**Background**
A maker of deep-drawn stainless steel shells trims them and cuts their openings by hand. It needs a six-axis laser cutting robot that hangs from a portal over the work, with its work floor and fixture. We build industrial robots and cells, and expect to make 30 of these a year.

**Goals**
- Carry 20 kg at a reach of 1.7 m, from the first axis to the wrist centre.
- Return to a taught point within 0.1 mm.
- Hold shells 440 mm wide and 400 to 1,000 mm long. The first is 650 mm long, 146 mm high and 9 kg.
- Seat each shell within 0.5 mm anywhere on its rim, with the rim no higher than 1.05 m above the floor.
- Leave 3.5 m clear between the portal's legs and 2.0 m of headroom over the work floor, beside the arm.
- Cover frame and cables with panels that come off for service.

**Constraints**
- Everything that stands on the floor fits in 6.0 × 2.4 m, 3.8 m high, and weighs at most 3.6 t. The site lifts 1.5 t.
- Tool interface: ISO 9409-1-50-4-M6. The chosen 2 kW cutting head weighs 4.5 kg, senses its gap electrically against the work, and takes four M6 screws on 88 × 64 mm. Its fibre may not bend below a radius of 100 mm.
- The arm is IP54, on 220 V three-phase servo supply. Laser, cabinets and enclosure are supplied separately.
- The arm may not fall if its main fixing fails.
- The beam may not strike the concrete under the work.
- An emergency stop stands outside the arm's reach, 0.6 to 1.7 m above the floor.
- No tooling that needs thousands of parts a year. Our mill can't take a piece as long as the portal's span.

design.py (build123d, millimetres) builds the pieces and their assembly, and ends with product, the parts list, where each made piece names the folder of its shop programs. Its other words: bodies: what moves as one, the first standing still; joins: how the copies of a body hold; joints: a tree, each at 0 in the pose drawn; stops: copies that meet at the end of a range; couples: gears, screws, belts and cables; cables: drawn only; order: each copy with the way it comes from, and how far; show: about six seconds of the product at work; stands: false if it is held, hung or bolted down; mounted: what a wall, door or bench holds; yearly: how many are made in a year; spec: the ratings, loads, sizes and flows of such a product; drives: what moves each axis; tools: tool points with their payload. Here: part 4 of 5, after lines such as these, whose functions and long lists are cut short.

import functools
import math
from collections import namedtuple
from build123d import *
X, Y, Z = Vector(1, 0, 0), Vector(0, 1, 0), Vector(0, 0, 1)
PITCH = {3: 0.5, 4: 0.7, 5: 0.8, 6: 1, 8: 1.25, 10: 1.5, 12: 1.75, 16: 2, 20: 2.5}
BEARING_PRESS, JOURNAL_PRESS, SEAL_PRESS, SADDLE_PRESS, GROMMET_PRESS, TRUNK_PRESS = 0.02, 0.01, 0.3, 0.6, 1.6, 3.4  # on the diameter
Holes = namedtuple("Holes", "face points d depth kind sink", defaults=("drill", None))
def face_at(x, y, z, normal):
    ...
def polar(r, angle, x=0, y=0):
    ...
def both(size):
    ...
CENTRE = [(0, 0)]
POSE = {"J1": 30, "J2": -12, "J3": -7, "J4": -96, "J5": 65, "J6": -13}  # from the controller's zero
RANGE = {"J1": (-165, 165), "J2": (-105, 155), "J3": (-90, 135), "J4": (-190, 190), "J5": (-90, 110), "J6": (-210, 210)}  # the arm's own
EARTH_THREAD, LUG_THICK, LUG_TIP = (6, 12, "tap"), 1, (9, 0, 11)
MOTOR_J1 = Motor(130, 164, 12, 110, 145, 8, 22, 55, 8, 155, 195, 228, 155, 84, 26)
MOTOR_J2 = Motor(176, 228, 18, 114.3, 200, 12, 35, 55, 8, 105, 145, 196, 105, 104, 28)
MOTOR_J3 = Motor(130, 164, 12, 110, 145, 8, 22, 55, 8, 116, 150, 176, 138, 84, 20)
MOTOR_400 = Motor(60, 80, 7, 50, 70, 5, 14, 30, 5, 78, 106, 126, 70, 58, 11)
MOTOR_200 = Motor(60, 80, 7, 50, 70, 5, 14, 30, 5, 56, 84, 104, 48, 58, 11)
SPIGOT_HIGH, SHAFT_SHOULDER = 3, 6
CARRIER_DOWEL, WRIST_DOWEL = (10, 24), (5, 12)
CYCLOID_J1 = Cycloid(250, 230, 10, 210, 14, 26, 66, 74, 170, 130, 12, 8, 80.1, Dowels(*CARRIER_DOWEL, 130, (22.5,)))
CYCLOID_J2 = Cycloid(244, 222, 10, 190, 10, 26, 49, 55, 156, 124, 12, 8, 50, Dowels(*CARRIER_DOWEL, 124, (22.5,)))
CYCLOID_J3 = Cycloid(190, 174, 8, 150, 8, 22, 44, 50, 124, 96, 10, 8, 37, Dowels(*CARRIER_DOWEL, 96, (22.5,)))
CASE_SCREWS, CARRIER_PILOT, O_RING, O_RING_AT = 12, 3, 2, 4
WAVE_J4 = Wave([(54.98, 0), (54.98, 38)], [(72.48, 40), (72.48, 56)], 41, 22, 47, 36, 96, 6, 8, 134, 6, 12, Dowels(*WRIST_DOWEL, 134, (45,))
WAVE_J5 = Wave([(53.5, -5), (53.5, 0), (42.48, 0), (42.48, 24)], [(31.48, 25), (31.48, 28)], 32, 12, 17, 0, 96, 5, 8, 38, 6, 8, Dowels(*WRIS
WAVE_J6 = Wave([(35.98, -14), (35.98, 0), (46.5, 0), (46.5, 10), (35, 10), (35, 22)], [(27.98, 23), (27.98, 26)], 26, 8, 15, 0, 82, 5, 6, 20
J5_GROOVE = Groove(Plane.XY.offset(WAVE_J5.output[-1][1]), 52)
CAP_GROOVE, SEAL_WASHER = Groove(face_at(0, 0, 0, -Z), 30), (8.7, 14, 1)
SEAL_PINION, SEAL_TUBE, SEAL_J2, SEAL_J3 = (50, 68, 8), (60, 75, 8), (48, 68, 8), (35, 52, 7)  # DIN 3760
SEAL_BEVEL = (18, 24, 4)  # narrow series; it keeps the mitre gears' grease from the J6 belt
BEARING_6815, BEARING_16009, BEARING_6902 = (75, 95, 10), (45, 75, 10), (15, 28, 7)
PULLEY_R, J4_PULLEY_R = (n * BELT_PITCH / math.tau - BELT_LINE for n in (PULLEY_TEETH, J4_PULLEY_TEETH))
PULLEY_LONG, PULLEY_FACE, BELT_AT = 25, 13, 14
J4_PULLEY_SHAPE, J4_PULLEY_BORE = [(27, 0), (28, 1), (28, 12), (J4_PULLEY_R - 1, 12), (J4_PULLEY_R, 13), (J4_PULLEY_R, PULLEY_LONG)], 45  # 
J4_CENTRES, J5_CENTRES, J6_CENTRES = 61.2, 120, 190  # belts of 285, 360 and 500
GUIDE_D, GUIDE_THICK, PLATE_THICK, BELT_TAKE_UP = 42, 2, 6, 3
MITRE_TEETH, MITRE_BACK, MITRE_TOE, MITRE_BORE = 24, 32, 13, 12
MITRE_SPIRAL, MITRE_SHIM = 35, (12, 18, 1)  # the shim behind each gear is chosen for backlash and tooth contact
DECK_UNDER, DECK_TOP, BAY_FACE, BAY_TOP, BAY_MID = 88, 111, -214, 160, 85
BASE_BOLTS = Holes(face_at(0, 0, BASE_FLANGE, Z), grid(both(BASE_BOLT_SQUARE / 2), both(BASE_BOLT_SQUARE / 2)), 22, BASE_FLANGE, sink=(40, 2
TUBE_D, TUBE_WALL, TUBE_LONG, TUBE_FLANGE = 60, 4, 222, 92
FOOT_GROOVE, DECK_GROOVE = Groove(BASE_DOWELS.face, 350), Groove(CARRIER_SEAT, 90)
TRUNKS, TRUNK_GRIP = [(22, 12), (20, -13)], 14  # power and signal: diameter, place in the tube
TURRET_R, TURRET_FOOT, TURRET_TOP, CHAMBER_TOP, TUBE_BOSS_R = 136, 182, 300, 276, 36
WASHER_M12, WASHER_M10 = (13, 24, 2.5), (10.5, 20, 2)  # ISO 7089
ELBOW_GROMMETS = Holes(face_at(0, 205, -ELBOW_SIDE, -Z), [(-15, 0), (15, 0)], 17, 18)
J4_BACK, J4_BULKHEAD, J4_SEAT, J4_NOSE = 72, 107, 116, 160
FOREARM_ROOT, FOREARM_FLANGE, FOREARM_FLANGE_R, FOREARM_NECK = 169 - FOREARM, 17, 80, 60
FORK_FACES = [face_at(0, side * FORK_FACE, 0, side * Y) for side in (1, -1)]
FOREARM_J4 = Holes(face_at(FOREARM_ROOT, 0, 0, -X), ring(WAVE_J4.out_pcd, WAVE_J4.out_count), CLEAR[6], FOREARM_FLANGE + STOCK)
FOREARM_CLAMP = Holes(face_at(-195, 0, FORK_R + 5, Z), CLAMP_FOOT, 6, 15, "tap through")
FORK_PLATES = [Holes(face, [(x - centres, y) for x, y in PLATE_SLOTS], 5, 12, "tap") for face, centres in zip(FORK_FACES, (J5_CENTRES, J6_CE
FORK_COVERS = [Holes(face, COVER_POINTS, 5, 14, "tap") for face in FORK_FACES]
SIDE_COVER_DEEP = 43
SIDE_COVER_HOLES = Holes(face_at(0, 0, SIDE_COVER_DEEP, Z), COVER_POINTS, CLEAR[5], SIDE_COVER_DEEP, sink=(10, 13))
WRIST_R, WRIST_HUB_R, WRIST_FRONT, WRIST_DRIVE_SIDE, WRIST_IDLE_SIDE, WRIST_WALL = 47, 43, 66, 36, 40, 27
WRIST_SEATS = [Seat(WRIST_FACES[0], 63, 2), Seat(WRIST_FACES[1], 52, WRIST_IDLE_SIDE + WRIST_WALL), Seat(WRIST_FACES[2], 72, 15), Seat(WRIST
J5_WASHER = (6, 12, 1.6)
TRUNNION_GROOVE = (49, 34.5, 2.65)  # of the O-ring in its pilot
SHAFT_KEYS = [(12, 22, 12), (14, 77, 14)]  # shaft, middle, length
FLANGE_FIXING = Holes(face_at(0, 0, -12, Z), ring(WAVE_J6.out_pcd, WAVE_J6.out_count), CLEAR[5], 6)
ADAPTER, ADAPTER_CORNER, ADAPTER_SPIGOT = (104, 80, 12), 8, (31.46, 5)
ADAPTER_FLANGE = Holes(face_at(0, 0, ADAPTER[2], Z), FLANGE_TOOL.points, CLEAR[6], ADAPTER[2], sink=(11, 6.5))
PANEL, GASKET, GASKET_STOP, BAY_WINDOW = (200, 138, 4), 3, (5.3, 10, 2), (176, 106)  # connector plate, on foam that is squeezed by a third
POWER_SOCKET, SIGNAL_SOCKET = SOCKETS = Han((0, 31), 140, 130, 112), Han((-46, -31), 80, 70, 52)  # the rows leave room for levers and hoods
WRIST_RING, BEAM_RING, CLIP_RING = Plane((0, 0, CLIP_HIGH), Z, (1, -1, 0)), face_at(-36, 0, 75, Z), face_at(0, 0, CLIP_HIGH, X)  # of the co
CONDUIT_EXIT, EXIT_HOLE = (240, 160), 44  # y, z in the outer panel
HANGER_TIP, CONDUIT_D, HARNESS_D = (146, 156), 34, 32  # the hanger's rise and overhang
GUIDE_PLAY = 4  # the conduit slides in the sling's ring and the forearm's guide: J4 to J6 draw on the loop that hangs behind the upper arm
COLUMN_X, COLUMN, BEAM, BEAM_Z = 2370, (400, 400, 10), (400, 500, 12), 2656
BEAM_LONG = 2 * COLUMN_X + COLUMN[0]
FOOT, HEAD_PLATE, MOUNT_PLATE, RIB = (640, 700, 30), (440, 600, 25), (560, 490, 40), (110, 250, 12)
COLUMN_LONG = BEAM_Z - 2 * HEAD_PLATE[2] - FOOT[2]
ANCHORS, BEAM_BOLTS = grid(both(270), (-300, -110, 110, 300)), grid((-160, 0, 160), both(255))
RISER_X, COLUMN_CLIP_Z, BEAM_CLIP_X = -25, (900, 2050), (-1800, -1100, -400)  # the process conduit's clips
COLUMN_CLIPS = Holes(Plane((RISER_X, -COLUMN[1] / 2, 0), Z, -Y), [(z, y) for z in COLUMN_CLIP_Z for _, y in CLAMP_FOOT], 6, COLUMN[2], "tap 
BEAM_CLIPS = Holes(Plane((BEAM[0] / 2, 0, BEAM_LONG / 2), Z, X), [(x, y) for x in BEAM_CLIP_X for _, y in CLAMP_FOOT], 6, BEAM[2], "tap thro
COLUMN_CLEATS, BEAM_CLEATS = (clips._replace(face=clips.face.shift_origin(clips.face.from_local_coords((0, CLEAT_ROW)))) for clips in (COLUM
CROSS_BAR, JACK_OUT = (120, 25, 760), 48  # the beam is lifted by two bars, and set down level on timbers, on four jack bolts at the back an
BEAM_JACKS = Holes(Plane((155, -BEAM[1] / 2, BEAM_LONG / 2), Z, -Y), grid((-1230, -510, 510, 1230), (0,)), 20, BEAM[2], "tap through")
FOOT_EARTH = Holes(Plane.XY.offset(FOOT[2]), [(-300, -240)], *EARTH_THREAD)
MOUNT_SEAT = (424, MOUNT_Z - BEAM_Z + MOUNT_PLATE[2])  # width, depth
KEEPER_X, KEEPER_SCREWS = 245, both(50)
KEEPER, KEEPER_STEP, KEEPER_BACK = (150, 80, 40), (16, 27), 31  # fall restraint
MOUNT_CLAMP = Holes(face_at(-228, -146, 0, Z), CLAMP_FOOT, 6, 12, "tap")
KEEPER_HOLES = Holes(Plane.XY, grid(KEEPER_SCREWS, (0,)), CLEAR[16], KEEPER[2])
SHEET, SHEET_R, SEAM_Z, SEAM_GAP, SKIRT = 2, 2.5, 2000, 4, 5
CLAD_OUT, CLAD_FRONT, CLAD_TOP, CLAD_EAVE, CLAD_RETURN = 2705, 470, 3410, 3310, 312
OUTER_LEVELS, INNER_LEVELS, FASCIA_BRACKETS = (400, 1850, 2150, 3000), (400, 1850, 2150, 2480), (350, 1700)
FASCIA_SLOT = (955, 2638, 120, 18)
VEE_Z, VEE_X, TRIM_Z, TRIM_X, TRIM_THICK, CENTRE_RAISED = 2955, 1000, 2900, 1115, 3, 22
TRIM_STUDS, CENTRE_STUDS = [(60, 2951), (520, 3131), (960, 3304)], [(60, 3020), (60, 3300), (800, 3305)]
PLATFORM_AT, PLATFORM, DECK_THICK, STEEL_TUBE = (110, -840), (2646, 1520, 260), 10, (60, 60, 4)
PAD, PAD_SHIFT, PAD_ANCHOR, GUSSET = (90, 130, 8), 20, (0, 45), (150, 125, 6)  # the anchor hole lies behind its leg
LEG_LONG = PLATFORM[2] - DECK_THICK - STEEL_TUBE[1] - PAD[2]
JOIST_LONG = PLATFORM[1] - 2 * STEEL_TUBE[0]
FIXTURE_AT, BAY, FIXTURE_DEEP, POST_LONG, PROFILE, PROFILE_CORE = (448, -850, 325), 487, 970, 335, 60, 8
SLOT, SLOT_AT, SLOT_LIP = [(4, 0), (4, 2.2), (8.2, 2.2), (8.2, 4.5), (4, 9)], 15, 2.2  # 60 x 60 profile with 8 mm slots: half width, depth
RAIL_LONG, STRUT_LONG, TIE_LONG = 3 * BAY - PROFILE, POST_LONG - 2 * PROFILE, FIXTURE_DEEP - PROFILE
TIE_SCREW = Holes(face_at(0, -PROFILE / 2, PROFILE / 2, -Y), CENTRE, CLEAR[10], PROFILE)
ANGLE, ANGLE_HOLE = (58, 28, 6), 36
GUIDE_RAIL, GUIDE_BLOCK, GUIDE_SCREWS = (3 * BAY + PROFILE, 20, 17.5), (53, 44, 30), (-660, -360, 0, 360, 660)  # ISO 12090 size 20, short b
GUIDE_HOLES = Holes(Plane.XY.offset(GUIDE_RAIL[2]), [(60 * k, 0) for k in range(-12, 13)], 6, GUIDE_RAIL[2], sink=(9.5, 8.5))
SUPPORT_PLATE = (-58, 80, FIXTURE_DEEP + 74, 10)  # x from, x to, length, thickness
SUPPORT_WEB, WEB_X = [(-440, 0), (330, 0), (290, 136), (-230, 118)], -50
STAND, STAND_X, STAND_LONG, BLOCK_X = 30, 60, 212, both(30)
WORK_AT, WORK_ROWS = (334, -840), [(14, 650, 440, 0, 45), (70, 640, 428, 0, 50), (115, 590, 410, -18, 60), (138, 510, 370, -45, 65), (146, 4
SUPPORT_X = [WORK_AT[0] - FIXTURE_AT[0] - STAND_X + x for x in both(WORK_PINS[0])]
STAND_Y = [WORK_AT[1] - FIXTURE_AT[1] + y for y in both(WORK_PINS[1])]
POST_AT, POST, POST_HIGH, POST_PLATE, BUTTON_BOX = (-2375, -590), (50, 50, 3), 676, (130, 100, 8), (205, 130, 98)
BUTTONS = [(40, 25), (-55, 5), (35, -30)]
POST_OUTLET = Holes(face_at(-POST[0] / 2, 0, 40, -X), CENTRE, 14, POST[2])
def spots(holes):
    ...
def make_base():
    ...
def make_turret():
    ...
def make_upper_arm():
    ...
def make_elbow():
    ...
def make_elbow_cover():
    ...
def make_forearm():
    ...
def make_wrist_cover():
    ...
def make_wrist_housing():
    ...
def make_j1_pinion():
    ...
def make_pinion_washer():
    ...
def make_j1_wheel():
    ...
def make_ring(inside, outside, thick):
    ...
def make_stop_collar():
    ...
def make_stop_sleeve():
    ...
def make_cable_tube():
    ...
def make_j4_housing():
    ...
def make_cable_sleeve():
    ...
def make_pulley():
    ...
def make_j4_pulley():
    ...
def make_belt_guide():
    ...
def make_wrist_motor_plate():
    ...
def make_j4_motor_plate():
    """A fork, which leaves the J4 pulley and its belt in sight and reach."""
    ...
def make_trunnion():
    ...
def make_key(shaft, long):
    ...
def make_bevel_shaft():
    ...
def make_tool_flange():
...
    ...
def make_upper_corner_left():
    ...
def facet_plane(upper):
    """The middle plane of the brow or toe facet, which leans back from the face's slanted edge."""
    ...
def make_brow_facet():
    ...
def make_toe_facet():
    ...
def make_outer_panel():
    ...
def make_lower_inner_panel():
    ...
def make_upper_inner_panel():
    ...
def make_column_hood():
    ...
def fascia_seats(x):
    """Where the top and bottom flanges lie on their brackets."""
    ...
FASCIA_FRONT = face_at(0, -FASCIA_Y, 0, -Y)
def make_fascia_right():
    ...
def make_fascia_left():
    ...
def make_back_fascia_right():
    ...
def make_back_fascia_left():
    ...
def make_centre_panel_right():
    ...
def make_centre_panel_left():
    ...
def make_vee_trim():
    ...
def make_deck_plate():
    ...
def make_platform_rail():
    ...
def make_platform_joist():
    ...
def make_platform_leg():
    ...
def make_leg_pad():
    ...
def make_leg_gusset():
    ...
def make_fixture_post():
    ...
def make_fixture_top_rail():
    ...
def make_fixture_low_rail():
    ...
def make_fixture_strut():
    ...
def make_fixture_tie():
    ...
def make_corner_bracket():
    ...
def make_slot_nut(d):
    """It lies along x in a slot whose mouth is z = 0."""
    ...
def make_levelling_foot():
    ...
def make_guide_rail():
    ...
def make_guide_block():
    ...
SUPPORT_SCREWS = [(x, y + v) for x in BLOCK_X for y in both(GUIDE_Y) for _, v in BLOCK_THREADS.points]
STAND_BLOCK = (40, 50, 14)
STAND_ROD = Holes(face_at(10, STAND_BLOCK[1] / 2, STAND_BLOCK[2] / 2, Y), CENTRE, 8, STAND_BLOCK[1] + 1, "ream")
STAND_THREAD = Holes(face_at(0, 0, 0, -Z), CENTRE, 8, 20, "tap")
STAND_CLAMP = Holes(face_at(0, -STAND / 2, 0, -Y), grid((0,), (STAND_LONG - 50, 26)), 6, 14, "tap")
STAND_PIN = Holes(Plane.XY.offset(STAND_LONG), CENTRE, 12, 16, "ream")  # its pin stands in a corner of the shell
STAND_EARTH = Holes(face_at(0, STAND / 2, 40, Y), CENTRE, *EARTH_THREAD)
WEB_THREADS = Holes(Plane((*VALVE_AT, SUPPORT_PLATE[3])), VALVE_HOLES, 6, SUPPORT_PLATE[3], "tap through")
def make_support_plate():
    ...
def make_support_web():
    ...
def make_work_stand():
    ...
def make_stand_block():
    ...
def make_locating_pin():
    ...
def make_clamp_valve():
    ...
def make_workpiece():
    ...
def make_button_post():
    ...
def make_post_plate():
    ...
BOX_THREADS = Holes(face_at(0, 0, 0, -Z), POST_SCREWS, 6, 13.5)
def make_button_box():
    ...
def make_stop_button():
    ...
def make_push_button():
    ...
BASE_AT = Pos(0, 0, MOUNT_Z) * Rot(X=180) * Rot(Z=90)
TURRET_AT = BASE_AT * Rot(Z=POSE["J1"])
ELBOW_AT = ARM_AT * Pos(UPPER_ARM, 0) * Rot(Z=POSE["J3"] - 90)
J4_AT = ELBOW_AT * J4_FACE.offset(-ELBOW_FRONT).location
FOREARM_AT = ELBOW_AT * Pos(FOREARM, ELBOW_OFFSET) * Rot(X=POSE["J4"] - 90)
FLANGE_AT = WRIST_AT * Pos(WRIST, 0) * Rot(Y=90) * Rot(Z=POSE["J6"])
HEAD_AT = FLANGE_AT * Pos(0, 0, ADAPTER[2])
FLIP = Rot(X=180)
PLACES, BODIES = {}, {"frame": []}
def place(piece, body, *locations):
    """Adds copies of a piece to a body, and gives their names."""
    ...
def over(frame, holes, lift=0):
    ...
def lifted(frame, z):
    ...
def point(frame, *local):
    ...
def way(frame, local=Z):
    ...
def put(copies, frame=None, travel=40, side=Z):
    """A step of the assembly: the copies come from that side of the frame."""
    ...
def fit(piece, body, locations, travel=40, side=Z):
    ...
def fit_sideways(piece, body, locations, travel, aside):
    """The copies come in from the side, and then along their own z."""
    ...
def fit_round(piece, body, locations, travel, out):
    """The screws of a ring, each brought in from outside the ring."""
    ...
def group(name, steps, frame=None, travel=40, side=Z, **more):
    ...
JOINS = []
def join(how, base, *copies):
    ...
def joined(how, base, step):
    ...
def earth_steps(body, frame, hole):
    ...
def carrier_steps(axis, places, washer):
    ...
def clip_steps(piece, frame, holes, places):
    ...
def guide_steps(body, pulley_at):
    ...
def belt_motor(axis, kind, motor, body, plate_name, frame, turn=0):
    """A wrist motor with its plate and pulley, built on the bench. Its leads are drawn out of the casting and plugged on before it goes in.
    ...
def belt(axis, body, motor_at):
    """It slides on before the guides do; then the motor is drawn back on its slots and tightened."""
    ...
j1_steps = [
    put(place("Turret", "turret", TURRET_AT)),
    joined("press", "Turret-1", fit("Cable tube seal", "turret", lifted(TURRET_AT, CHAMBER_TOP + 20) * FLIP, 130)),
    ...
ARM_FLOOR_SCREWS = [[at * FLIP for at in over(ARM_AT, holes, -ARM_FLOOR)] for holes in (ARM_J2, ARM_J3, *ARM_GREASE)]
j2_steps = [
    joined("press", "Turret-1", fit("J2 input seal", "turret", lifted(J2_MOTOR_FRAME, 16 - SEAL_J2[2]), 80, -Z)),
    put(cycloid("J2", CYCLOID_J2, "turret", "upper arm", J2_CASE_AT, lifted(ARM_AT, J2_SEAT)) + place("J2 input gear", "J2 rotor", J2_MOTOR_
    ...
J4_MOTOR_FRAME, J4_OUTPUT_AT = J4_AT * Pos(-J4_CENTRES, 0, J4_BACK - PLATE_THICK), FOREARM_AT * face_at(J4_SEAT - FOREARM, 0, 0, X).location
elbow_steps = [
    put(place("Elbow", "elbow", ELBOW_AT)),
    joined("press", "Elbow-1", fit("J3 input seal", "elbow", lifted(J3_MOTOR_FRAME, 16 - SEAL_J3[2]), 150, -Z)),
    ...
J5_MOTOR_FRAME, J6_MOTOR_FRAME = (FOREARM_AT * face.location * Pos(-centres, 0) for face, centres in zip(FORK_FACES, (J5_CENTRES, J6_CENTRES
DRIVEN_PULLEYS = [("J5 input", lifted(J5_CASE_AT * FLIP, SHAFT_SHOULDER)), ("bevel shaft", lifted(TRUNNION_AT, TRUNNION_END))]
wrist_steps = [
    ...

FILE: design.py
    fit("Tool flange screw", "flange", over(FLANGE_AT, FLANGE_FIXING)),
    *[fit("Pulley", *driven) for driven in DRIVEN_PULLEYS],
]
for k, (axis, kind, motor, frame) in enumerate((("J5", "400 W motor", MOTOR_400, J5_MOTOR_FRAME), ("J6", "200 W motor", MOTOR_200, J6_MOTOR_FRAME))):
    wrist_steps += [
        *group(f"{axis} motor", belt_motor(axis, kind, motor, "forearm", "Wrist motor plate", frame), frame, 150),
        fit("Motor plate screw", "forearm", over(FOREARM_AT, FORK_PLATES[k], PLATE_THICK)),
        belt(axis, "forearm", frame),
        *guide_steps(*DRIVEN_PULLEYS[k]),
        *guide_steps(f"{axis} rotor", lifted(frame, SHAFT_SHOULDER)),
        fit("Wrist cover", "forearm", FOREARM_AT * FORK_FACES[k].location, 60),  # bedded in sealant
        fit("Wrist cover screw", "forearm", over(FOREARM_AT, FORK_COVERS[k], SIDE_COVER_DEEP - SIDE_COVER_HOLES.sink[1]), 60),
    ]
join("press", "J1 centre gear-1", "Centre gear bearing inner ring-1")
join("glue", "Turret-1", "Centre gear bearing outer ring-1")  # retaining compound in its slip seat
join("press", "Trunnion-1", "Bevel shaft bearing outer ring-1", "Bevel shaft bearing outer ring-2", "Support bearing inner ring-1")
join("press", "Bevel shaft-1", "Bevel shaft bearing inner ring-1", "Bevel shaft bearing inner ring-2")
join("press", "Forearm-1", "Support bearing outer ring-1")

WRIST_CLAMP_AT = FOREARM_AT * FOREARM_CLAMP.face.location
arm_steps = [
    *j1_steps, *j2_steps,
    *group("elbow", elbow_steps, ELBOW_AT, 60, -Z),
    *carrier_steps("J3", ARM_FLOOR_SCREWS[1], WASHER_M10),
    fit("Cable sleeve", "forearm", lifted(J4_OUTPUT_AT, WAVE_J4.output[-1][1]), 110),
    *group("forearm", wrist_steps, J4_AT, 40),
    *fit_round("Forearm screw", "forearm", [at * FLIP for at in over(FOREARM_AT, FOREARM_J4, -FOREARM_FLANGE)], 40, 200),
    fit("Wrist conduit clamp", "forearm", WRIST_CLAMP_AT),
    fit("Conduit clamp screw", "forearm", over(FOREARM_AT, FOREARM_CLAMP, 6)),
]

OPTICS = ["Collimator", "Fibre socket", "Sensor cone", "Nozzle"]
head_steps = [
    fit("Head adapter", "flange", FLANGE_AT),
    fit("Adapter screw", "flange", over(FLANGE_AT, ADAPTER_FLANGE, -ADAPTER_FLANGE.sink[1])),
    put(place("Height drive", "flange", HEAD_AT) + [copy for piece in ("Head body", "Gas block", "Gap amplifier") for copy in place(piece, "head", HEAD_AT)]
        + [copy for piece in OPTICS for copy in place(piece, "head", HEAD_AT * on_beam(0).location)], HEAD_AT, 30),
    *fit_round("Head screw", "flange", over(HEAD_AT, HEAD_THREADS, ADAPTER[2]), 21, 150),
]

# ---------------------------------------------------------------- portal
WORLD, COLUMNS = Location(), [Location(), Rot(Z=180)]


def welded(base, piece, locations, travel=40, side=Z):
    return joined("weld", base, fit(piece, "frame", locations, travel, side))


def bracket(face, side):
    """A bracket behind the sheet that lies on the face, on the frame's front (-1) or back (1)."""
    return Plane(face.origin - face.z_dir * SHEET + Y * (side * COLUMN[1] / 2), face.z_dir, face.z_dir.cross(Y * -side)).location


def brackets(base, faces, turn=WORLD):
    return [welded(base, "Cladding bracket", [turn * bracket(face, side) for face in faces], 40, -Y) for side in (-1, 1)]


def panel_screws(faces, ys, turn=WORLD):
    return fit("Cladding screw", "frame", [turn * face.location * Pos(y, 0) for face in faces for y in ys], 20)


portal_steps = []
for k, turn in enumerate(COLUMNS, 1):
    at, column = turn * Pos(COLUMN_X, 0, FOOT[2]), f"Column-{k}"
    steps = [put(place("Foot plate", "frame", lifted(at, -FOOT[2]))), welded(f"Foot plate-{k}", "Column", at), welded(column, "Head plate", lifted(at, COLUMN_LONG))]
    steps += [joined("weld", f"Foot plate-{k}", welded(column, "Foot rib", at * Rot(Z=90 * n) * Pos(COLUMN[0] / 2, RIB[2] / 2) * Rot(X=90), 40, X)) for n in range(4)]
    steps += brackets(column, [outer_face(z) for z in OUTER_LEVELS[:-1]] + [inner_face(z) for z in INNER_LEVELS], turn)
    portal_steps += group(f"column {k}", steps, at if k > 1 else None)
beam_steps = [
    put(place("Beam", "frame", face_at(-BEAM_LONG / 2, 0, BEAM_Z + BEAM[1] / 2, X).location)),
    welded("Beam-1", "Head plate", [turn * Pos(COLUMN_X, 0, BEAM_Z - HEAD_PLATE[2]) for turn in COLUMNS], 40, -Z),
    welded("Beam-1", "Mounting plate", BASE_AT),  # the beam is too long for the mill, so the seat is milled first and scraped flat after welding
    welded("Beam-1", "Cross bar", [face_at(x, -CROSS_BAR[2] / 2, BEAM_Z - CROSS_BAR[1] / 2, Y).location for x in both(FASCIA_SLOT[0])], 40, Y),
    fit("Beam nut", "frame", over(PLACES["Beam"][0], BEAM_JACKS)),
    fit("Beam bolt", "frame", over(PLACES["Beam"][0], BEAM_JACKS, JACK_OUT), 90),
    *[step for turn in COLUMNS for step in brackets("Beam-1", [outer_face(OUTER_LEVELS[-1])], turn)],
    *brackets("Beam-1", [seat for x in FASCIA_BRACKETS for side in (-1, 1) for seat in fascia_seats(side * x)]),
]
BEAM_BOLTS_AT = [turn * Pos(COLUMN_X + x, y, BEAM_Z) for turn in COLUMNS for x, y in BEAM_BOLTS]
KEEPERS_AT = [BASE_AT * turn * Pos(0, KEEPER_X, MOUNT_SEAT[1] + KEEPER[2]) for turn in COLUMNS]
BEAM_CLAMP_AT = BASE_AT * MOUNT_CLAMP.face.location
portal_steps += [
    *group("beam", beam_steps, WORLD, 100),
    fit("Beam bolt", "frame", BEAM_BOLTS_AT, 90),
    *[fit_sideways("Beam nut", "frame", [lifted(at, -2 * HEAD_PLATE[2]) * FLIP for at in BEAM_BOLTS_AT if at.position.Y * side > 0], 31, Y * (300 * side)) for side in (-1, 1)],
    *group("arm", arm_steps, BASE_AT, 60),
    *fit_round("Base bolt", "frame", over(BASE_AT, BASE_BOLTS, -BASE_BOLTS.sink[1]), 135, 400),
    fit("Keeper", "frame", KEEPERS_AT),
    fit("Keeper bolt", "frame", [at for frame in KEEPERS_AT for at in over(frame, KEEPER_HOLES)], 80),
    fit("Beam conduit clamp", "frame", BEAM_CLAMP_AT),
    fit("Conduit clamp screw", "frame", over(BASE_AT, MOUNT_CLAMP, 6)),
    *clip_steps("Conduit clip", PLACES["Column"][1], COLUMN_CLIPS, COLUMN_CLIP_Z),
    *clip_steps("Conduit clip", PLACES["Beam"][0], BEAM_CLIPS, BEAM_CLIP_X),
    *clip_steps("Cable cleat", PLACES["Column"][1], COLUMN_CLEATS, COLUMN_CLIP_Z),
    *clip_steps("Cable cleat", PLACES["Beam"][0], BEAM_CLEATS, BEAM_CLIP_X),
    *earth_steps("frame", PLACES["Foot plate"][1], FOOT_EARTH),
]

cladding_steps = []
for k, turn in enumerate(COLUMNS, 1):
    for hand, frame in (("right", turn), ("left", turn * Rot(Z=180))):
        for upper, level, small in ((False, "Lower", "Toe facet"), (True, "Upper", "Brow facet")):
            plane = facet_plane(upper)
            if hand == "left":
                origin, along, normal = (Vector(-v.X, v.Y, v.Z) for v in (plane.origin, plane.x_dir, plane.z_dir))
                plane = Plane(origin, along, -normal)
            face, = place(f"{level} face {hand}", "frame", frame)
            steps = [put([face]), welded(face, f"{level} corner {hand}", frame, 40, X if hand == "left" else -X),
                     joined("weld", face, put(place(small, "frame", frame * plane.location), frame, 40, (Z if upper else -Z) + X * (1 if hand == "right" else -1)))]  # TIG, ground flush
            cladding_steps += group(f"{level.lower()} shell {hand} {k}", steps, frame, 200, -Y)
    ys = [*both(RETURN_HOLE), *both(SIDE_HOLE)]
    cladding_steps += [fit("Outer panel", "frame", turn, 40, X), fit("Column hood", "frame", turn, 200), fit("Lower inner panel", "frame", turn, 40, -X), fit("Upper inner panel", "frame", turn, 40, -X),
                       panel_screws([outer_face(z) for z in OUTER_LEVELS], ys, turn), panel_screws([inner_face(z) for z in INNER_LEVELS], ys, turn)]
cladding_steps.append(joined("press", "Outer panel-2", fit("Conduit grommet", "frame", face_at(-CLAD_OUT, *CONDUIT_EXIT, -X).location)))
for k, (hand, side) in enumerate((("right", 1), ("left", -1)), 1):
    front = FASCIA_FRONT.location
    behind = lambda points, z: [front * Pos(side * x, y, z) * FLIP for x, y in points]
    trim = [put(place("Vee trim", "frame", front if side > 0 else lifted(front, TRIM_THICK) * Rot(Y=180))),
            joined("press", f"Vee trim-{k}", fit("Trim stud", "frame", behind(TRIM_STUDS, TRIM_THICK), 30, -Z))]
    centre = [put(place(f"Centre panel {hand}", "frame", WORLD)), joined("press", f"Centre panel {hand}-1", fit("Panel stud", "frame", behind(CENTRE_STUDS, CENTRE_RAISED), 50, -Z)),
              fit("Panel spacer", "frame", behind(CENTRE_STUDS, CENTRE_RAISED - SHEET))]
    cladding_steps += group(f"fascia {hand}", [put(place(f"Fascia {hand}", "frame", WORLD)), *group(f"trim {hand}", trim, front), *group(f"centre panel {hand}", centre, front),
                                              fit("Stud nut", "frame", behind(TRIM_STUDS + CENTRE_STUDS, -SHEET))], front, 120)
    flange_seats = list(zip(*[fascia_seats(side * x) for x in FASCIA_BRACKETS]))
    cladding_steps += [panel_screws(seats, (RETURN_HOLE,)) for seats in flange_seats]
    cladding_steps.append(fit(f"Back fascia {hand}", "frame", COLUMNS[1], 120, -Y))  # turned round to the beam's back
    cladding_steps += [panel_screws(seats, (RETURN_HOLE,), COLUMNS[1]) for seats in flange_seats]

# ---------------------------------------------------------------- platform
RAIL_Y, RAIL_Z, LEG_X = (PLATFORM[1] - STEEL_TUBE[0]) / 2, PLATFORM[2] - DECK_THICK - STEEL_TUBE[1] / 2, (PLATFORM[0] - STEEL_TUBE[0]) / 2
PLATFORM_FRAME = Pos(*PLATFORM_AT)
rails = place("Platform rail", "frame", *[PLATFORM_FRAME * face_at(-PLATFORM[0] / 2, y, RAIL_Z, X).location for y in both(RAIL_Y)])
joists = place("Platform joist", "frame", *[PLATFORM_FRAME * face_at(x, -JOIST_LONG / 2, RAIL_Z, Y).location for x in (*both(LEG_X), *both(PLATFORM[0] / 6))])
platform_steps = [put(rails[:1]), put(joists, WORLD, 40, Y), put(rails[1:], WORLD, 40, Y)]
for rail, y in zip(rails, both(RAIL_Y)):
    join("weld", rail, *joists)
    for x, turns in ((-LEG_X, (0,)), (0, (0, 180)), (LEG_X, (180,))):
        at = PLATFORM_FRAME * Pos(x, y, PAD[2])
        platform_steps.append(welded(rail, "Platform leg", at, 40, -Z))
        leg, = platform_steps[-1]["put"]
        platform_steps += [joined("weld", rail, welded(leg, "Leg gusset", [at * Rot(Z=turn) * Pos(STEEL_TUBE[0] / 2, -GUSSET[2] / 2, LEG_LONG) * Rot(X=-90) for turn in turns], 60)),
                           welded(leg, "Leg pad", at * Rot(Z=180 * (y > 0)) * Pos(0, PAD_SHIFT, -PAD[2]), 40, -Z)]
platform_steps += [joined("weld", rails[1], welded(rails[0], "Deck plate", PLATFORM_FRAME * Pos(k * PLATFORM[0] / 3, 0, PLATFORM[2] - DECK_THICK))) for k in (-1, 0, 1)]

# ---------------------------------------------------------------- fixture
FIXTURE_FRAME, POST_X, HALF = Pos(*FIXTURE_AT), [(k - 1.5) * BAY for k in range(4)], PROFILE / 2


def fixture_side(frame):
    """One long side, built flat on the bench; its outside is -y."""
    corners = {}
    for k, x in enumerate(POST_X):
        for toward in [X] * (k < 3) + [-X] * (k > 0):
            for z, up in ((PROFILE, Z), (POST_LONG - PROFILE, -Z)):
                corners[k, toward.X, up.Z] = frame * Plane(Vector(x, -SLOT_AT, z) + toward * HALF, toward, up).location
    on_rail = lambda up, lift=0: [at * Pos(ANGLE_HOLE, 0, lift) for key, at in corners.items() if key[2] == up]
    on_post = lambda chosen, lift=0: [at * Pos(lift, 0, ANGLE_HOLE) * Rot(Y=90) for key, at in corners.items() if chosen(*key)]
    nuts = lambda places, side, travel: put(place("Slot nut", "frame", *places), frame, travel, side)
    screws = lambda places: fit_sideways("Bracket screw", "frame", places, 42, Vector(way(frame, -Y)) * 80)
    rail = lambda z: frame * Plane((-RAIL_LONG / 2, 0, z), -Z, X).location
    guide = frame * Pos(0, SLOT_AT, POST_LONG)
    return [put(place("Fixture low rail", "frame", rail(HALF))), nuts(on_rail(1), X, RAIL_LONG),
            fit("Fixture strut", "frame", [frame * Pos(x, 0, PROFILE) for x in POST_X[1:3]]), nuts(on_post(lambda k, *_: k in (1, 2)), Z, STRUT_LONG),
            put(place("Fixture top rail", "frame", rail(POST_LONG - HALF)), frame), nuts(on_rail(-1), X, RAIL_LONG),
            put(place("Rail nut", "frame", *[guide * Pos(x, 0) for x in GUIDE_SCREWS]), frame, RAIL_LONG, X),
            fit("Fixture post", "frame", [frame * Pos(x, 0) for x in POST_X[::3]], 80, -Y), nuts(on_post(lambda k, *_: k in (0, 3)), Z, POST_LONG),
            put(place("Corner bracket", "frame", *corners.values()), frame, 50, -Y),
            *[screws(on_rail(up, ANGLE[2])) for up in (1, -1)],
            *[screws(on_post(lambda k, toward, up: toward == side, ANGLE[2])) for side in (1, -1)],
            fit("Levelling foot", "frame", [frame * Pos(x, 0) for x in POST_X[::3]], 30, -Z),
            put(place("Guide rail", "frame", guide) + place("Guide block", "frame", *[guide * Pos((x + u) * way(frame, X)[0], 0) for x in SUPPORT_X for u in BLOCK_X]), frame),
            fit("Guide rail screw", "frame", [guide * Pos(x, 0, GUIDE_RAIL[2] - GUIDE_HOLES.sink[1]) for x in GUIDE_SCREWS])]


def stand_blocks(name, stand):
    """Two blocks are pressed on their rod, and go to the stand together."""
    upper, lower = over(stand, STAND_CLAMP)
    stand_rod = put(place("Stand rod", "frame", *over(lower, STAND_ROD, -STAND_BLOCK[1])))
    return group(name, [stand_rod, *[joined("press", *stand_rod["put"], fit("Stand block", "frame", at, 80, side)) for at, side in ((upper, Y), (lower, -Y))]], upper)


SIDES = [FIXTURE_FRAME * turn * Pos(0, -FIXTURE_DEEP / 2) for turn in COLUMNS]
fixture_steps = [
    *group("fixture front", fixture_side(SIDES[0])),
    fit("Fixture tie", "frame", [SIDES[0] * face_at(x, HALF, HALF, Y).location for x in POST_X]),
    *group("fixture back", fixture_side(SIDES[1]), WORLD, 40, Y),
    *[fit("Tie screw", "frame", [at for x in POST_X for at in over(side * Pos(x, 0), TIE_SCREW)], 90) for side in SIDES],
]
SUPPORT_TOP = FIXTURE_AT[2] + POST_LONG + GUIDE_BLOCK[2] + SUPPORT_PLATE[3]

for k, x in enumerate(SUPPORT_X, 1):
    top = Pos(FIXTURE_AT[0] + x, FIXTURE_AT[1], SUPPORT_TOP)
    web, stands = top * face_at(WEB_X, 0, 0, X).location, [top * Pos(STAND_X, y) for y in STAND_Y]
    fixture_steps += [*group(f"support {k}", [
        put(place("Support plate", "frame", lifted(top, -SUPPORT_PLATE[3]))),
        welded(f"Support plate-{k}", "Support web", web, 40, Y),
        fit("Clamp valve", "frame", web * WEB_THREADS.face.location),  # for other work's clamps, and not piped: the beam puts no force on this shell
        fit("Valve screw", "frame", over(web, WEB_THREADS, 42), 60),
        fit("Work stand", "frame", stands),
        fit("Stand screw", "frame", [at for stand in stands for at in over(stand, STAND_THREAD, SUPPORT_PLATE[3])]),
        *[joined("press", f"Work stand-{2 * k - 1 + n}", fit("Locating pin", "frame", over(stand, STAND_PIN, -STAND_PIN.depth))) for n, stand in enumerate(stands)],
        *[step for n, stand in enumerate(stands) for step in stand_blocks(f"stand blocks {k}.{n}", stand)],
        fit("Stand block screw", "frame", [at for stand in stands for at in over(stand, STAND_CLAMP, 14)])], WORLD),
        fit("Support screw", "frame", [top * Pos(*at) for at in SUPPORT_SCREWS])]
fixture_steps += earth_steps("frame", PLACES["Work stand"][1], STAND_EARTH)
work_step = fit("Workpiece", "frame", Pos(*WORK_AT, SUPPORT_TOP + STAND_LONG), 20)
JOINS += [["Workpiece-1", f"Work stand-{k}", "rests"] for k in (1, 2, 3, 4)]

# ---------------------------------------------------------------- button post
POST_FRAME = Pos(*POST_AT, POST_PLATE[2])
BOX_FRAME = lifted(POST_FRAME, POST_HIGH + POST_PLATE[2])
BUTTONS_AT = [BOX_FRAME * Pos(x, y, BUTTON_BOX[2]) for x, y in BUTTONS]
post_steps = [
    put(place("Button post", "frame", POST_FRAME)),
    welded("Button post-1", "Post plate", lifted(POST_FRAME, -POST_PLATE[2]), 40, -Z),
    welded("Button post-1", "Post plate", lifted(POST_FRAME, POST_HIGH)),
    joined("press", "Post plate-2", fit("Grommet 8", "frame", BOX_FRAME, 20)),
    put(place("Button box", "frame", BOX_FRAME) + place("Stop button", "frame", BUTTONS_AT[0]) + place("Push button", "frame", *BUTTONS_AT[1:]), WORLD),
    joined("press", "Button post-1", fit("Grommet 8", "frame", over(POST_FRAME, POST_OUTLET), 20)),
    fit("Button box screw", "frame", over(BOX_FRAME, BOX_THREADS, POST_PLATE[2])),
]

# The arm's cap screws are class 12.9. All its screws go in with medium thread locker, which also seals the holes that are tapped through.
ORDER = [
    *portal_steps, *head_steps, *cladding_steps,
    *group("platform", platform_steps, WORLD, 100),
    *group("fixture", fixture_steps, WORLD, 30),
    work_step,
    *group("button post", post_steps, WORLD, 100),
]


def copies(piece, shape):
    return [at * shape for at in PLACES[piece]]


if __name__ == "__main__":
    assembly = Compound(children=[
        *copies("Base", make_base()),  # Base
        *copies("Turret", make_turret()),  # Turret
        *copies("Upper arm", make_upper_arm()),  # Upper arm
        *copies("Elbow", make_elbow()),  # Elbow
        *copies("Elbow cover", make_elbow_cover()),  # Elbow cover
        *copies("Forearm", make_forearm()),  # Forearm
        *copies("Wrist cover", make_wrist_cover()),  # Wrist cover
        *copies("Wrist housing", make_wrist_housing()),  # Wrist housing
        *copies("J4 housing", make_j4_housing()),  # J4 housing
        *copies("J1 pinion", make_j1_pinion()),  # J1 pinion
        *copies("Pinion washer", make_pinion_washer()),  # Pinion washer
        *copies("J1 wheel", make_j1_wheel()),  # J1 wheel
        *copies("Cable tube", make_cable_tube()),  # Cable tube
        *copies("Stop collar", make_stop_collar()),  # Stop collar
        *copies("Stop sleeve", make_stop_sleeve()),  # Stop sleeve
        *copies("Harness saddle", make_harness_saddle()),  # Harness saddle
        *copies("Cable sleeve", make_cable_sleeve()),  # Cable sleeve
        *copies("Pulley", make_pulley()),  # Pulley
        *copies("J4 pulley", make_j4_pulley()),  # J4 pulley
        *copies("Head adapter", make_head_adapter()),  # Head adapter
        *copies("Belt guide", make_belt_guide()),  # Belt guide
        *copies("Wrist motor plate", make_wrist_motor_plate()),  # Wrist motor plate
        *copies("J4 motor plate", make_j4_motor_plate()),  # J4 motor plate
        *copies("Connector plate", make_connector_plate()),  # Connector plate
        *copies("Trunnion", make_trunnion()),  # Trunnion
        *copies("Bevel shaft", make_bevel_shaft()),  # Bevel shaft
        *copies("Tool flange", make_tool_flange()),  # Tool flange
        *copies("Connector gasket", make_connector_gasket()),  # Connector gasket
        *copies("Battery board", make_battery_board()),  # Battery board
        *copies("Harness guard", make_harness_guard()),  # Harness guard
        *copies("Conduit hanger", make_conduit_hanger()),  # Conduit hanger
        *copies("J1 motor stator", make_stator(MOTOR_J1)),  # J1 motor stator
        *copies("J1 motor rotor", make_rotor(MOTOR_J1)),  # J1 motor rotor
        *copies("J1 motor bearing", make_motor_bearing(MOTOR_J1)),  # J1 motor bearing
        *copies("J1 motor brake", make_brake(MOTOR_J1)),  # J1 motor brake
        *copies("J1 motor encoder", make_encoder(MOTOR_J1)),  # J1 motor encoder
        *copies("J2 motor stator", make_stator(MOTOR_J2)),  # J2 motor stator
        *copies("J2 motor rotor", make_rotor(MOTOR_J2)),  # J2 motor rotor
        *copies("J2 motor bearing", make_motor_bearing(MOTOR_J2)),  # J2 motor bearing
        *copies("J2 motor brake", make_brake(MOTOR_J2)),  # J2 motor brake
        *copies("J2 motor encoder", make_encoder(MOTOR_J2)),  # J2 motor encoder
        *copies("J3 motor stator", make_stator(MOTOR_J3)),  # J3 motor stator
        *copies("J3 motor rotor", make_rotor(MOTOR_J3)),  # J3 motor rotor
        *copies("J3 motor bearing", make_motor_bearing(MOTOR_J3)),  # J3 motor bearing
        *copies("J3 motor brake", make_brake(MOTOR_J3)),  # J3 motor brake
        *copies("J3 motor encoder", make_encoder(MOTOR_J3)),  # J3 motor encoder
        *copies("400 W motor stator", make_stator(MOTOR_400)),  # 400 W motor stator
        *copies("400 W motor rotor", make_rotor(MOTOR_400)),  # 400 W motor rotor
        *copies("400 W motor bearing", make_motor_bearing(MOTOR_400)),  # 400 W motor bearing
        *copies("400 W motor brake", make_brake(MOTOR_400)),  # 400 W motor brake
        *copies("400 W motor encoder", make_encoder(MOTOR_400)),  # 400 W motor encoder
        *copies("200 W motor stator", make_stator(MOTOR_200)),  # 200 W motor stator
        *copies("200 W motor rotor", make_rotor(MOTOR_200)),  # 200 W motor rotor
        *copies("200 W motor bearing", make_motor_bearing(MOTOR_200)),  # 200 W motor bearing
        *copies("200 W motor brake", make_brake(MOTOR_200)),  # 200 W motor brake
        *copies("200 W motor encoder", make_encoder(MOTOR_200)),  # 200 W motor encoder
        *copies("J1 reducer case", make_cycloid_case(CYCLOID_J1)),  # J1 reducer case
        *copies("J1 reducer carrier", make_cycloid_carrier(CYCLOID_J1)),  # J1 reducer carrier
        *copies("J1 main bearing", make_main_bearing(CYCLOID_J1)),  # J1 main bearing
        *copies("J1 cycloid disc", make_cycloid_disc(CYCLOID_J1)),  # J1 cycloid disc
        *copies("J1 O-ring", make_o_ring(CYCLOID_J1.pilot)),  # J1 O-ring
        *copies("J2 reducer case", make_cycloid_case(CYCLOID_J2)),  # J2 reducer case
        *copies("J2 reducer carrier", make_cycloid_carrier(CYCLOID_J2)),  # J2 reducer carrier
        *copies("J2 main bearing", make_main_bearing(CYCLOID_J2)),  # J2 main bearing
        *copies("J2 cycloid disc", make_cycloid_disc(CYCLOID_J2)),  # J2 cycloid disc
        *copies("J2 O-ring", make_o_ring(CYCLOID_J2.pilot)),  # J2 O-ring
        *copies("J3 reducer case", make_cycloid_case(CYCLOID_J3)),  # J3 reducer case
        *copies("J3 reducer carrier", make_cycloid_carrier(CYCLOID_J3)),  # J3 reducer carrier
        *copies("J3 main bearing", make_main_bearing(CYCLOID_J3)),  # J3 main bearing
        *copies("J3 cycloid disc", make_cycloid_disc(CYCLOID_J3)),  # J3 cycloid disc
        *copies("J3 O-ring", make_o_ring(CYCLOID_J3.pilot)),  # J3 O-ring
        *copies("J1 centre gear", make_centre_gear()),  # J1 centre gear
        *copies("J2 input gear", make_input_gear(MOTOR_J2, SEAL_J2)),  # J2 input gear
        *copies("J3 input gear", make_input_gear(MOTOR_J3, SEAL_J3)),  # J3 input gear
        *copies("J4 circular spline", make_wave_case(WAVE_J4)),  # J4 circular spline
        *copies("J4 crossed roller bearing", make_roller_bearing(WAVE_J4)),  # J4 crossed roller bearing
        *copies("J4 flexspline", make_flexspline(WAVE_J4)),  # J4 flexspline
        *copies("J4 wave generator", make_wave_generator(WAVE_J4, J4_PULLEY_BORE, J4_BACK + PULLEY_LONG - J4_SEAT, J4_BACK + 1 - J4_SEAT)),  # J4 wave generator
        *copies("J5 circular spline", make_wave_case(WAVE_J5)),  # J5 circular spline
        *copies("J5 crossed roller bearing", make_roller_bearing(WAVE_J5)),  # J5 crossed roller bearing
        *copies("J5 flexspline", make_flexspline(WAVE_J5)),  # J5 flexspline
        *copies("J5 wave generator", make_wave_generator(WAVE_J5, MOTOR_400.shaft, -SHAFT_SHOULDER, -MOTOR_400.reach)),  # J5 wave generator
        *copies("J6 circular spline", make_wave_case(WAVE_J6)),  # J6 circular spline
        *copies("J6 crossed roller bearing", make_roller_bearing(WAVE_J6)),  # J6 crossed roller bearing
        *copies("J6 flexspline", make_flexspline(WAVE_J6)),  # J6 flexspline
        *copies("J6 wave generator", make_wave_generator(WAVE_J6, MITRE_BORE, MITRE_BACK - WRIST_FRONT, MITRE_TOE - WRIST_FRONT)),  # J6 wave generator
        *copies("J6 O-ring", make_o_ring(WRIST_SEATS[2].d)),  # J6 O-ring
        *copies("J4 belt", make_belt(J4_CENTRES, J4_PULLEY_R)),  # J4 belt
        *copies("J5 belt", make_belt(J5_CENTRES, PULLEY_R)),  # J5 belt
        *copies("J6 belt", make_belt(J6_CENTRES, PULLEY_R)),  # J6 belt
        *copies("Mitre gear", make_mitre_gear(-1)),  # Mitre gear
        *copies("Mitre gear right", make_mitre_gear(1)),  # Mitre gear right
        *copies("Gear shim", make_ring(*MITRE_SHIM)),  # Gear shim
        *copies("Centre gear bearing inner ring", make_inner_ring(BEARING_6815)),  # Centre gear bearing inner ring
        *copies("Centre gear bearing outer ring", make_outer_ring(BEARING_6815)),  # Centre gear bearing outer ring
        *copies("Support bearing inner ring", make_inner_ring(BEARING_16009)),  # Support bearing inner ring
        *copies("Support bearing outer ring", make_outer_ring(BEARING_16009)),  # Support bearing outer ring
        *copies("Bevel shaft bearing inner ring", make_inner_ring(BEARING_6902)),  # Bevel shaft bearing inner ring
        *copies("Bevel shaft bearing outer ring", make_outer_ring(BEARING_6902)),  # Bevel shaft bearing outer ring
        *copies("Cable tube seal", make_seal(SEAL_TUBE)),  # Cable tube seal
        *copies("J1 pinion seal", make_seal(SEAL_PINION)),  # J1 pinion seal
        *copies("J2 input seal", make_seal(SEAL_J2)),  # J2 input seal
        *copies("J3 input seal", make_seal(SEAL_J3)),  # J3 input seal
        *copies("Bevel shaft seal", make_seal(SEAL_BEVEL, wall=1)),  # Bevel shaft seal
        *copies("Circlip", make_circlip()),  # Circlip
        *copies("Gear key", make_key(*SHAFT_KEYS[0][::2])),  # Gear key
        *copies("Pulley key", make_key(*SHAFT_KEYS[1][::2])),  # Pulley key
        *copies("Seal washer", make_ring(*SEAL_WASHER)),  # Seal washer
        *copies("Base dowel", make_pin(12, 32)),  # Base dowel
        *copies("Flange dowel", make_pin(6, 16)),  # Flange dowel
        *copies("Carrier dowel", make_diamond_pin(*CARRIER_DOWEL)),  # Carrier dowel
        *copies("Wrist dowel", make_diamond_pin(*WRIST_DOWEL)),  # Wrist dowel
        *copies("J2 carrier washer", make_ring(*WASHER_M12)),  # J2 carrier washer
        *copies("J3 carrier washer", make_ring(*WASHER_M10)),  # J3 carrier washer
        *copies("O-ring 30", make_face_ring(CAP_GROOVE.bore)),  # O-ring 30
        *copies("O-ring 49", make_face_ring(TRUNNION_GROOVE[0], O_RING)),  # O-ring 49
        *copies("O-ring 52", make_face_ring(J5_GROOVE.bore)),  # O-ring 52
        *copies("O-ring 60", make_face_ring(TUBE_D)),  # O-ring 60
        *copies("O-ring 90", make_face_ring(DECK_GROOVE.bore)),  # O-ring 90
        *copies("O-ring 350", make_face_ring(FOOT_GROOVE.bore)),  # O-ring 350
        *copies("Gasket stop", make_ring(*GASKET_STOP)),  # Gasket stop
        *copies("Earth lug", make_earth_lug()),  # Earth lug
        *copies("Grease plug", make_grease_plug()),  # Grease plug
        *copies("Port plug", make_set_screw(10, 10)),  # Port plug
        *copies("Grommet 6", make_grommet(ELBOW_GROMMETS.d, 6)),  # Grommet 6
        *copies("Grommet 8", make_grommet(POST_OUTLET.d, 8)),  # Grommet 8
        *copies("Grommet 10", make_grommet(ELBOW_GROMMETS.d, 10)),  # Grommet 10
        *copies("Conduit grommet", make_grommet(EXIT_HOLE, CONDUIT_D)),  # Conduit grommet
        *copies("Conduit clip", make_conduit_clamp(CLIP_RING)),  # Conduit clip
        *copies("Cable cleat", make_cable_cleat()),  # Cable cleat
        *copies("Trunk grommet", make_trunk_grommet()),  # Trunk grommet
        *copies("Socket nut", make_socket_nut()),  # Socket nut
        *copies("Socket gasket", make_socket_gasket(POWER_SOCKET)),  # Socket gasket
        *copies("Harness socket", make_socket(POWER_SOCKET)),  # Harness socket
        *copies("Signal gasket", make_socket_gasket(SIGNAL_SOCKET)),  # Signal gasket
        *copies("Signal socket", make_socket(SIGNAL_SOCKET)),  # Signal socket
        *copies("Board standoff", make_standoff()),  # Board standoff
        *copies("Junction box", make_junction_box()),  # Junction box
        *copies("Inlet box", make_inlet_box()),  # Inlet box
        *copies("Wrist conduit clamp", make_conduit_clamp(WRIST_RING, GUIDE_PLAY)),  # Wrist conduit clamp
        *copies("Beam conduit clamp", make_conduit_clamp(BEAM_RING)),  # Beam conduit clamp
        *copies("Height drive", make_head_drive()),  # Height drive
        *copies("Head body", make_head_body()),  # Head body
        *copies("Collimator", make_collimator()),  # Collimator
        *copies("Fibre socket", make_fibre_socket()),  # Fibre socket
        *copies("Sensor cone", make_sensor_cone()),  # Sensor cone
        *copies("Nozzle", make_nozzle()),  # Nozzle
        *copies("Gas block", make_gas_block()),  # Gas block
        *copies("Gap amplifier", make_gap_amplifier()),  # Gap amplifier
        *copies("J1 wheel screw", make_cap_screw(6, 30)),  # J1 wheel screw
        *copies("J1 case screw", make_cap_screw(10, 45)),  # J1 case screw
        *copies("J1 carrier screw", make_cap_screw(12, 40)),  # J1 carrier screw
        *copies("Tube screw", make_cap_screw(5, 14)),  # Tube screw
        *copies("Pinion screw", make_cap_screw(8, 25)),  # Pinion screw
        *copies("J1 motor screw", make_cap_screw(8, 25)),  # J1 motor screw
        *copies("Socket screw", make_cap_screw(4, 12)),  # Socket screw
        *copies("Board screw", make_cap_screw(3, 6)),  # Board screw
        *copies("Connector plate screw", make_cap_screw(5, 16)),  # Connector plate screw
        *copies("Stop screw", make_cap_screw(16, 35)),  # Stop screw
        *copies("Earth screw", make_cap_screw(6, 10)),  # Earth screw
        *copies("Saddle screw", make_button_screw(6, 25)),  # Saddle screw
        *copies("J2 case screw", make_cap_screw(10, 45)),  # J2 case screw
        *copies("J2 motor screw", make_cap_screw(12, 35)),  # J2 motor screw
        *copies("Input gear screw", make_cap_screw(8, 35)),  # Input gear screw
        *copies("Junction box screw", make_cap_screw(6, 20)),  # Junction box screw
        *copies("Guard screw", make_cap_screw(6, 16)),  # Guard screw
        *copies("J2 carrier screw", make_cap_screw(12, 40)),  # J2 carrier screw
        *copies("J3 case screw", make_cap_screw(8, 40)),  # J3 case screw
        *copies("J3 motor screw", make_cap_screw(8, 25)),  # J3 motor screw
        *copies("J3 carrier screw", make_cap_screw(10, 40)),  # J3 carrier screw
        *copies("J4 case screw", make_cap_screw(6, 20)),  # J4 case screw
        *copies("J4 housing screw", make_cap_screw(6, 35)),  # J4 housing screw
        *copies("Small motor screw", make_cap_screw(5, 12)),  # Small motor screw
        *copies("Motor plate screw", make_cap_screw(5, 16)),  # Motor plate screw
        *copies("Pulley screw", make_button_screw(5, 12)),  # Pulley screw
        *copies("Set screw", make_set_screw(4, 6)),  # Set screw
        *copies("Gear set screw", make_set_screw(4, 8)),  # Gear set screw
        *copies("Elbow cover screw", make_cap_screw(5, 16)),  # Elbow cover screw
        *copies("Inlet box screw", make_cap_screw(5, 40)),  # Inlet box screw
        *copies("Hanger screw", make_cap_screw(6, 16)),  # Hanger screw
        *copies("Forearm screw", make_cap_screw(6, 25)),  # Forearm screw
        *copies("J5 case screw", make_cap_screw(5, 16)),  # J5 case screw
        *copies("J5 output screw", make_washer_screw(6, 20, J5_WASHER)),  # J5 output screw
        *copies("Trunnion screw", make_cap_screw(4, 12)),  # Trunnion screw
        *copies("J6 case screw", make_cap_screw(5, 20)),  # J6 case screw
        *copies("Tool flange screw", make_cap_screw(5, 16)),  # Tool flange screw
        *copies("Wrist cover screw", make_cap_screw(5, 40)),  # Wrist cover screw
        *copies("Conduit clamp screw", make_cap_screw(6, 16)),  # Conduit clamp screw
        *copies("Adapter screw", make_cap_screw(6, 14)),  # Adapter screw
        *copies("Head screw", make_cap_screw(6, 20)),  # Head screw
        *copies("Column", make_column()),  # Column
        *copies("Beam", make_beam()),  # Beam
        *copies("Foot plate", make_foot_plate()),  # Foot plate
        *copies("Foot rib", make_foot_rib()),  # Foot rib
        *copies("Head plate", make_head_plate()),  # Head plate
        *copies("Mounting plate", make_mounting_plate()),  # Mounting plate
        *copies("Cross bar", make_cross_bar()),  # Cross bar
        *copies("Keeper", make_keeper()),  # Keeper
        *copies("Cladding bracket", make_cladding_bracket()),  # Cladding bracket
        *copies("Beam bolt", make_bolt(20, 80)),  # Beam bolt
        *copies("Beam nut", make_nut(20, 30, 18)),  # Beam nut
        *copies("Base bolt", make_bolt(20, 60)),  # Base bolt
        *copies("Keeper bolt", make_bolt(16, 70)),  # Keeper bolt
        *copies("Lower face right", make_lower_face_right()),  # Lower face right
        *copies("Lower corner right", make_lower_corner_right()),  # Lower corner right
        *copies("Lower face left", make_lower_face_left()),  # Lower face left
        *copies("Lower corner left", make_lower_corner_left()),  # Lower corner left
        *copies("Upper face right", make_upper_face_right()),  # Upper face right
        *copies("Upper corner right", make_upper_corner_right()),  # Upper corner right
        *copies("Upper face left", make_upper_face_left()),  # Upper face left
        *copies("Upper corner left", make_upper_corner_left()),  # Upper corner left
        *copies("Brow facet", make_brow_facet()),  # Brow facet
        *copies("Toe facet", make_toe_facet()),  # Toe facet
        *copies("Outer panel", make_outer_panel()),  # Outer panel
        *copies("Lower inner panel", make_lower_inner_panel()),  # Lower inner panel
        *copies("Upper inner panel", make_upper_inner_panel()),  # Upper inner panel
        *copies("Column hood", make_column_hood()),  # Column hood
        *copies("Fascia right", make_fascia_right()),  # Fascia right
        *copies("Fascia left", make_fascia_left()),  # Fascia left
        *copies("Back fascia right", make_back_fascia_right()),  # Back fascia right
        *copies("Back fascia left", make_back_fascia_left()),  # Back fascia left
        *copies("Centre panel right", make_centre_panel_right()),  # Centre panel right
        *copies("Centre panel left", make_centre_panel_left()),  # Centre panel left
        *copies("Vee trim", make_vee_trim()),  # Vee trim
        *copies("Cladding screw", make_button_screw(6, 8)),  # Cladding screw
        *copies("Trim stud", make_pin(6, 12)),  # Trim stud
        *copies("Panel stud", make_pin(6, 30)),  # Panel stud
        *copies("Panel spacer", make_ring(6.4, 12, CENTRE_RAISED - SHEET)),  # Panel spacer
        *copies("Stud nut", make_nut(6, 10, 5.2)),  # Stud nut
        *copies("Deck plate", make_deck_plate()),  # Deck plate
        *copies("Platform rail", make_platform_rail()),  # Platform rail
        *copies("Platform joist", make_platform_joist()),  # Platform joist
        *copies("Platform leg", make_platform_leg()),  # Platform leg
        *copies("Leg pad", make_leg_pad()),  # Leg pad
        *copies("Leg gusset", make_leg_gusset()),  # Leg gusset
        *copies("Fixture post", make_fixture_post()),  # Fixture post
        *copies("Fixture top rail", make_fixture_top_rail()),  # Fixture top rail
        *copies("Fixture low rail", make_fixture_low_rail()),  # Fixture low rail
        *copies("Fixture strut", make_fixture_strut()),  # Fixture strut
        *copies("Fixture tie", make_fixture_tie()),  # Fixture tie
        *copies("Corner bracket", make_corner_bracket()),  # Corner bracket
        *copies("Rail nut", make_slot_nut(5)),  # Rail nut
        *copies("Slot nut", make_slot_nut(6)),  # Slot nut
        *copies("Bracket screw", make_cap_screw(6, 14)),  # Bracket screw
        *copies("Tie screw", make_cap_screw(10, 80)),  # Tie screw
        *copies("Levelling foot", make_levelling_foot()),  # Levelling foot
        *copies("Guide rail", make_guide_rail()),  # Guide rail
        *copies("Guide block", make_guide_block()),  # Guide block
        *copies("Guide rail screw", make_cap_screw(5, 16)),  # Guide rail screw
        *copies("Support plate", make_support_plate()),  # Support plate
        *copies("Support web", make_support_web()),  # Support web
        *copies("Work stand", make_work_stand()),  # Work stand
        *copies("Stand block", make_stand_block()),  # Stand block
        *copies("Stand rod", make_pin(STAND_ROD.d + JOURNAL_PRESS, 200)),  # Stand rod
        *copies("Clamp valve", make_clamp_valve()),  # Clamp valve
        *copies("Valve screw", make_cap_screw(6, 50)),  # Valve screw
        *copies("Stand screw", make_cap_screw(8, 25)),  # Stand screw
        *copies("Stand block screw", make_cap_screw(6, 25)),  # Stand block screw
        *copies("Support screw", make_cap_screw(5, 16)),  # Support screw
        *copies("Locating pin", make_locating_pin()),  # Locating pin
        *copies("Workpiece", make_workpiece()),  # Workpiece
        *copies("Button post", make_button_post()),  # Button post
        *copies("Post plate", make_post_plate()),  # Post plate
        *copies("Button box", make_button_box()),  # Button box
        *copies("Stop button", make_stop_button()),  # Stop button
        *copies("Push button", make_push_button()),  # Push button
        *copies("Button box screw", make_cap_screw(6, 20)),  # Button box screw
    ])

# ================================================================ product
IRON, CAST_ALU, ALU, EXTRUDED, ACETAL, FOAM = "ductile iron", "aluminium A356", "aluminium 6061-T6", "aluminium 6063-T6", "acetal (POM)", "foam"
STEEL, BOX_STEEL, SHEET_STEEL, ALLOY = "mild steel S235", "structural steel S355", "steel DC01", "alloy steel 42CrMo4"
ORANGE, AMBER, GREY, SLATE, BLACK, ZINC, BLACKENED = "#f08018 paint", "#e8961e paint", "#bdbdb2 paint", "#7f8c94 paint", "black paint", "zinc steel", "blackened steel"
HEAD = "3D fibre laser cutting head 2 kW with QBH socket, capacitive gap sensor and 24 V height actuator"
MITRE = "spiral mitre bevel gear, module 1.5, 24 teeth, hardened and ground, bore 12 with keyway"
GUIDE, STATION = "linear guide size 20 with four lockable blocks", "control station 24 V with two-channel emergency stop and two buttons"
RATIO = {"J1": 36.75, "J2": 111, "J3": 121, "J4": -50, "J5": -80, "J6": -50}
REDUCERS = {"J1": "hollow cycloidal reducer 100C, 36.75:1, 980 N m", "J2": "cycloidal reducer 110E, 111:1, 1078 N m", "J3": "cycloidal reducer 40E, 121:1, 412 N m",
            "J4": "hollow strain wave reducer size 32, 50:1, 99 N m", "J5": "strain wave reducer size 25, 80:1, 82 N m", "J6": "strain wave reducer size 20, 50:1, 33 N m"}


def made(folder, material, finish):
    return {"folder": folder, "material": material, "finish": finish}


def stud(d, z0, z1):
    return {"male": True, "d": d, "pitch": PITCH[d], "from": [0, 0, z0], "to": [0, 0, z1]}


def bought(name, finish, grams, *tapped, **more):
    threads = [{"male": False, "d": h.d, "pitch": PITCH[h.d], "from": list(spot.origin), "to": list(spot.offset(-h.depth).origin)} for h in tapped for spot in spots(h)]
    return {"bought": name, "finish": finish, "grams": grams, **({"threads": threads} if threads else {}), **more}


def servo_pieces(kind, motor, rating, grams):
    name, end = f"AC servo motor {rating}, with thermal protector, 24 V brake and 17-bit absolute encoder", Holes(Plane.XY.offset(motor.reach), CENTRE, motor.end_screw, 2.5 * motor.end_screw)
    return {f"{kind} stator": bought(name, BLACK, 0.55 * grams), f"{kind} rotor": bought(name, "steel", 0.24 * grams, end), f"{kind} bearing": bought(name, "steel", 25),
            f"{kind} brake": bought(name, BLACK, 0.17 * grams), f"{kind} encoder": bought(name, "black plastic", 0.03 * grams)}


def cycloid_pieces(axis, unit, grams):
    name = REDUCERS[axis]
    return {f"{axis} reducer case": bought(name, ORANGE, 0.4 * grams), f"{axis} reducer carrier": bought(name, "steel", 0.38 * grams, carrier_threads(unit)),
            f"{axis} main bearing": bought(name, "steel", 0.04 * grams), f"{axis} cycloid disc": bought(name, "steel", 0.07 * grams),
            f"{axis} O-ring": bought(name, "black rubber", 2, material="rubber NBR")}


def wave_pieces(axis, unit, grams, *shaft_end):
    name, (output, case), fixed = REDUCERS[axis], wave_threads(unit), 0.27 if unit.bore else 0.55
    return {f"{axis} circular spline": bought(name, "steel", fixed * grams, *[case] * bool(unit.bore)), f"{axis} crossed roller bearing": bought(name, "steel", 0.06 * grams),
            f"{axis} flexspline": bought(name, "steel", (0.79 - fixed) * grams, output), f"{axis} wave generator": bought(name, "steel", 0.15 * grams, *shaft_end)}


def hinge(name, on, moves, frame, side=Z):
    limits = {"range": [limit - POSE[name] for limit in RANGE[name]]} if name in RANGE else {}
    return {"name": name, "type": "hinge", "on": on, "moves": moves, "at": point(frame, 0, 0, 0), "axis": way(frame, side), **limits}


def shaft(name, on, frame, side=Z):
    return hinge(name, on, name, frame, side)


def geared(axis, follows, *between):
    return {"follows": follows, "drive": axis, "ratio": RATIO[axis], "between": list(between), "unit": True}


def drive(axis, motor, copy, rated, peak, speed, **more):
    return {"joint": axis, "by": [f"{motor} stator-{copy}", f"{motor} rotor-{copy}"], "rated": rated, "peak": peak, "speed": speed, "brake": True, **more}


def move(seconds, *values):
    return {"move": dict(zip((*POSE, "height"), (*values, 0))), "seconds": seconds}


def cable(d, finish, *legs):
    """Each leg is a body, a frame and points in it; a fourth item gives the cable's direction there."""
    stations = [(body, Vector(point(frame, *p[:3])), way(frame, p[3]) if p[3:] else None) for body, frame, *points in legs for p in points]
    onward = [(b[1] - a[1]).normalized() for a, b in zip(stations, stations[1:])]
    return {"d": d, "finish": finish, "through": [[body, list(at), along or list((a + b).normalized())] for (body, at, along), a, b in zip(stations, onward[:1] + onward, onward + onward[-1:])]}

def bend(plane, r, angles):
    """Points and directions along an arc round the plane's origin."""
    return [(*plane.from_local_coords(polar(r, angle)), plane.from_local_coords(polar(1, angle + 90)) - plane.origin) for angle in angles]


def into(body, frame, face):
    return body, frame * face.location, (0, 0, 0, -Z)


def plugged(body, frame, motor, k):
    return into(body, frame, motor_socket(motor, k)[1])


def earthed(body, k, side=-Z):
    return body, PLACES["Earth lug"][k], (*LUG_TIP, side)


def trunk(k, first, *last):
    """Loose cores in a sleeve, from a base socket through the J1 tube, where they twist, to the junction box."""
    (d, side), r = TRUNKS[k], 70
    return cable(d, SHEATH, ("frame", BASE_AT, *first, *bend(face_at(-r, side, DECK_UNDER - PLATE_THICK, -Y), r, (-90, -60, -30, 0))), ("turret", TURRET_AT, (0, side, TURRET_TOP - 14, Z), *last))
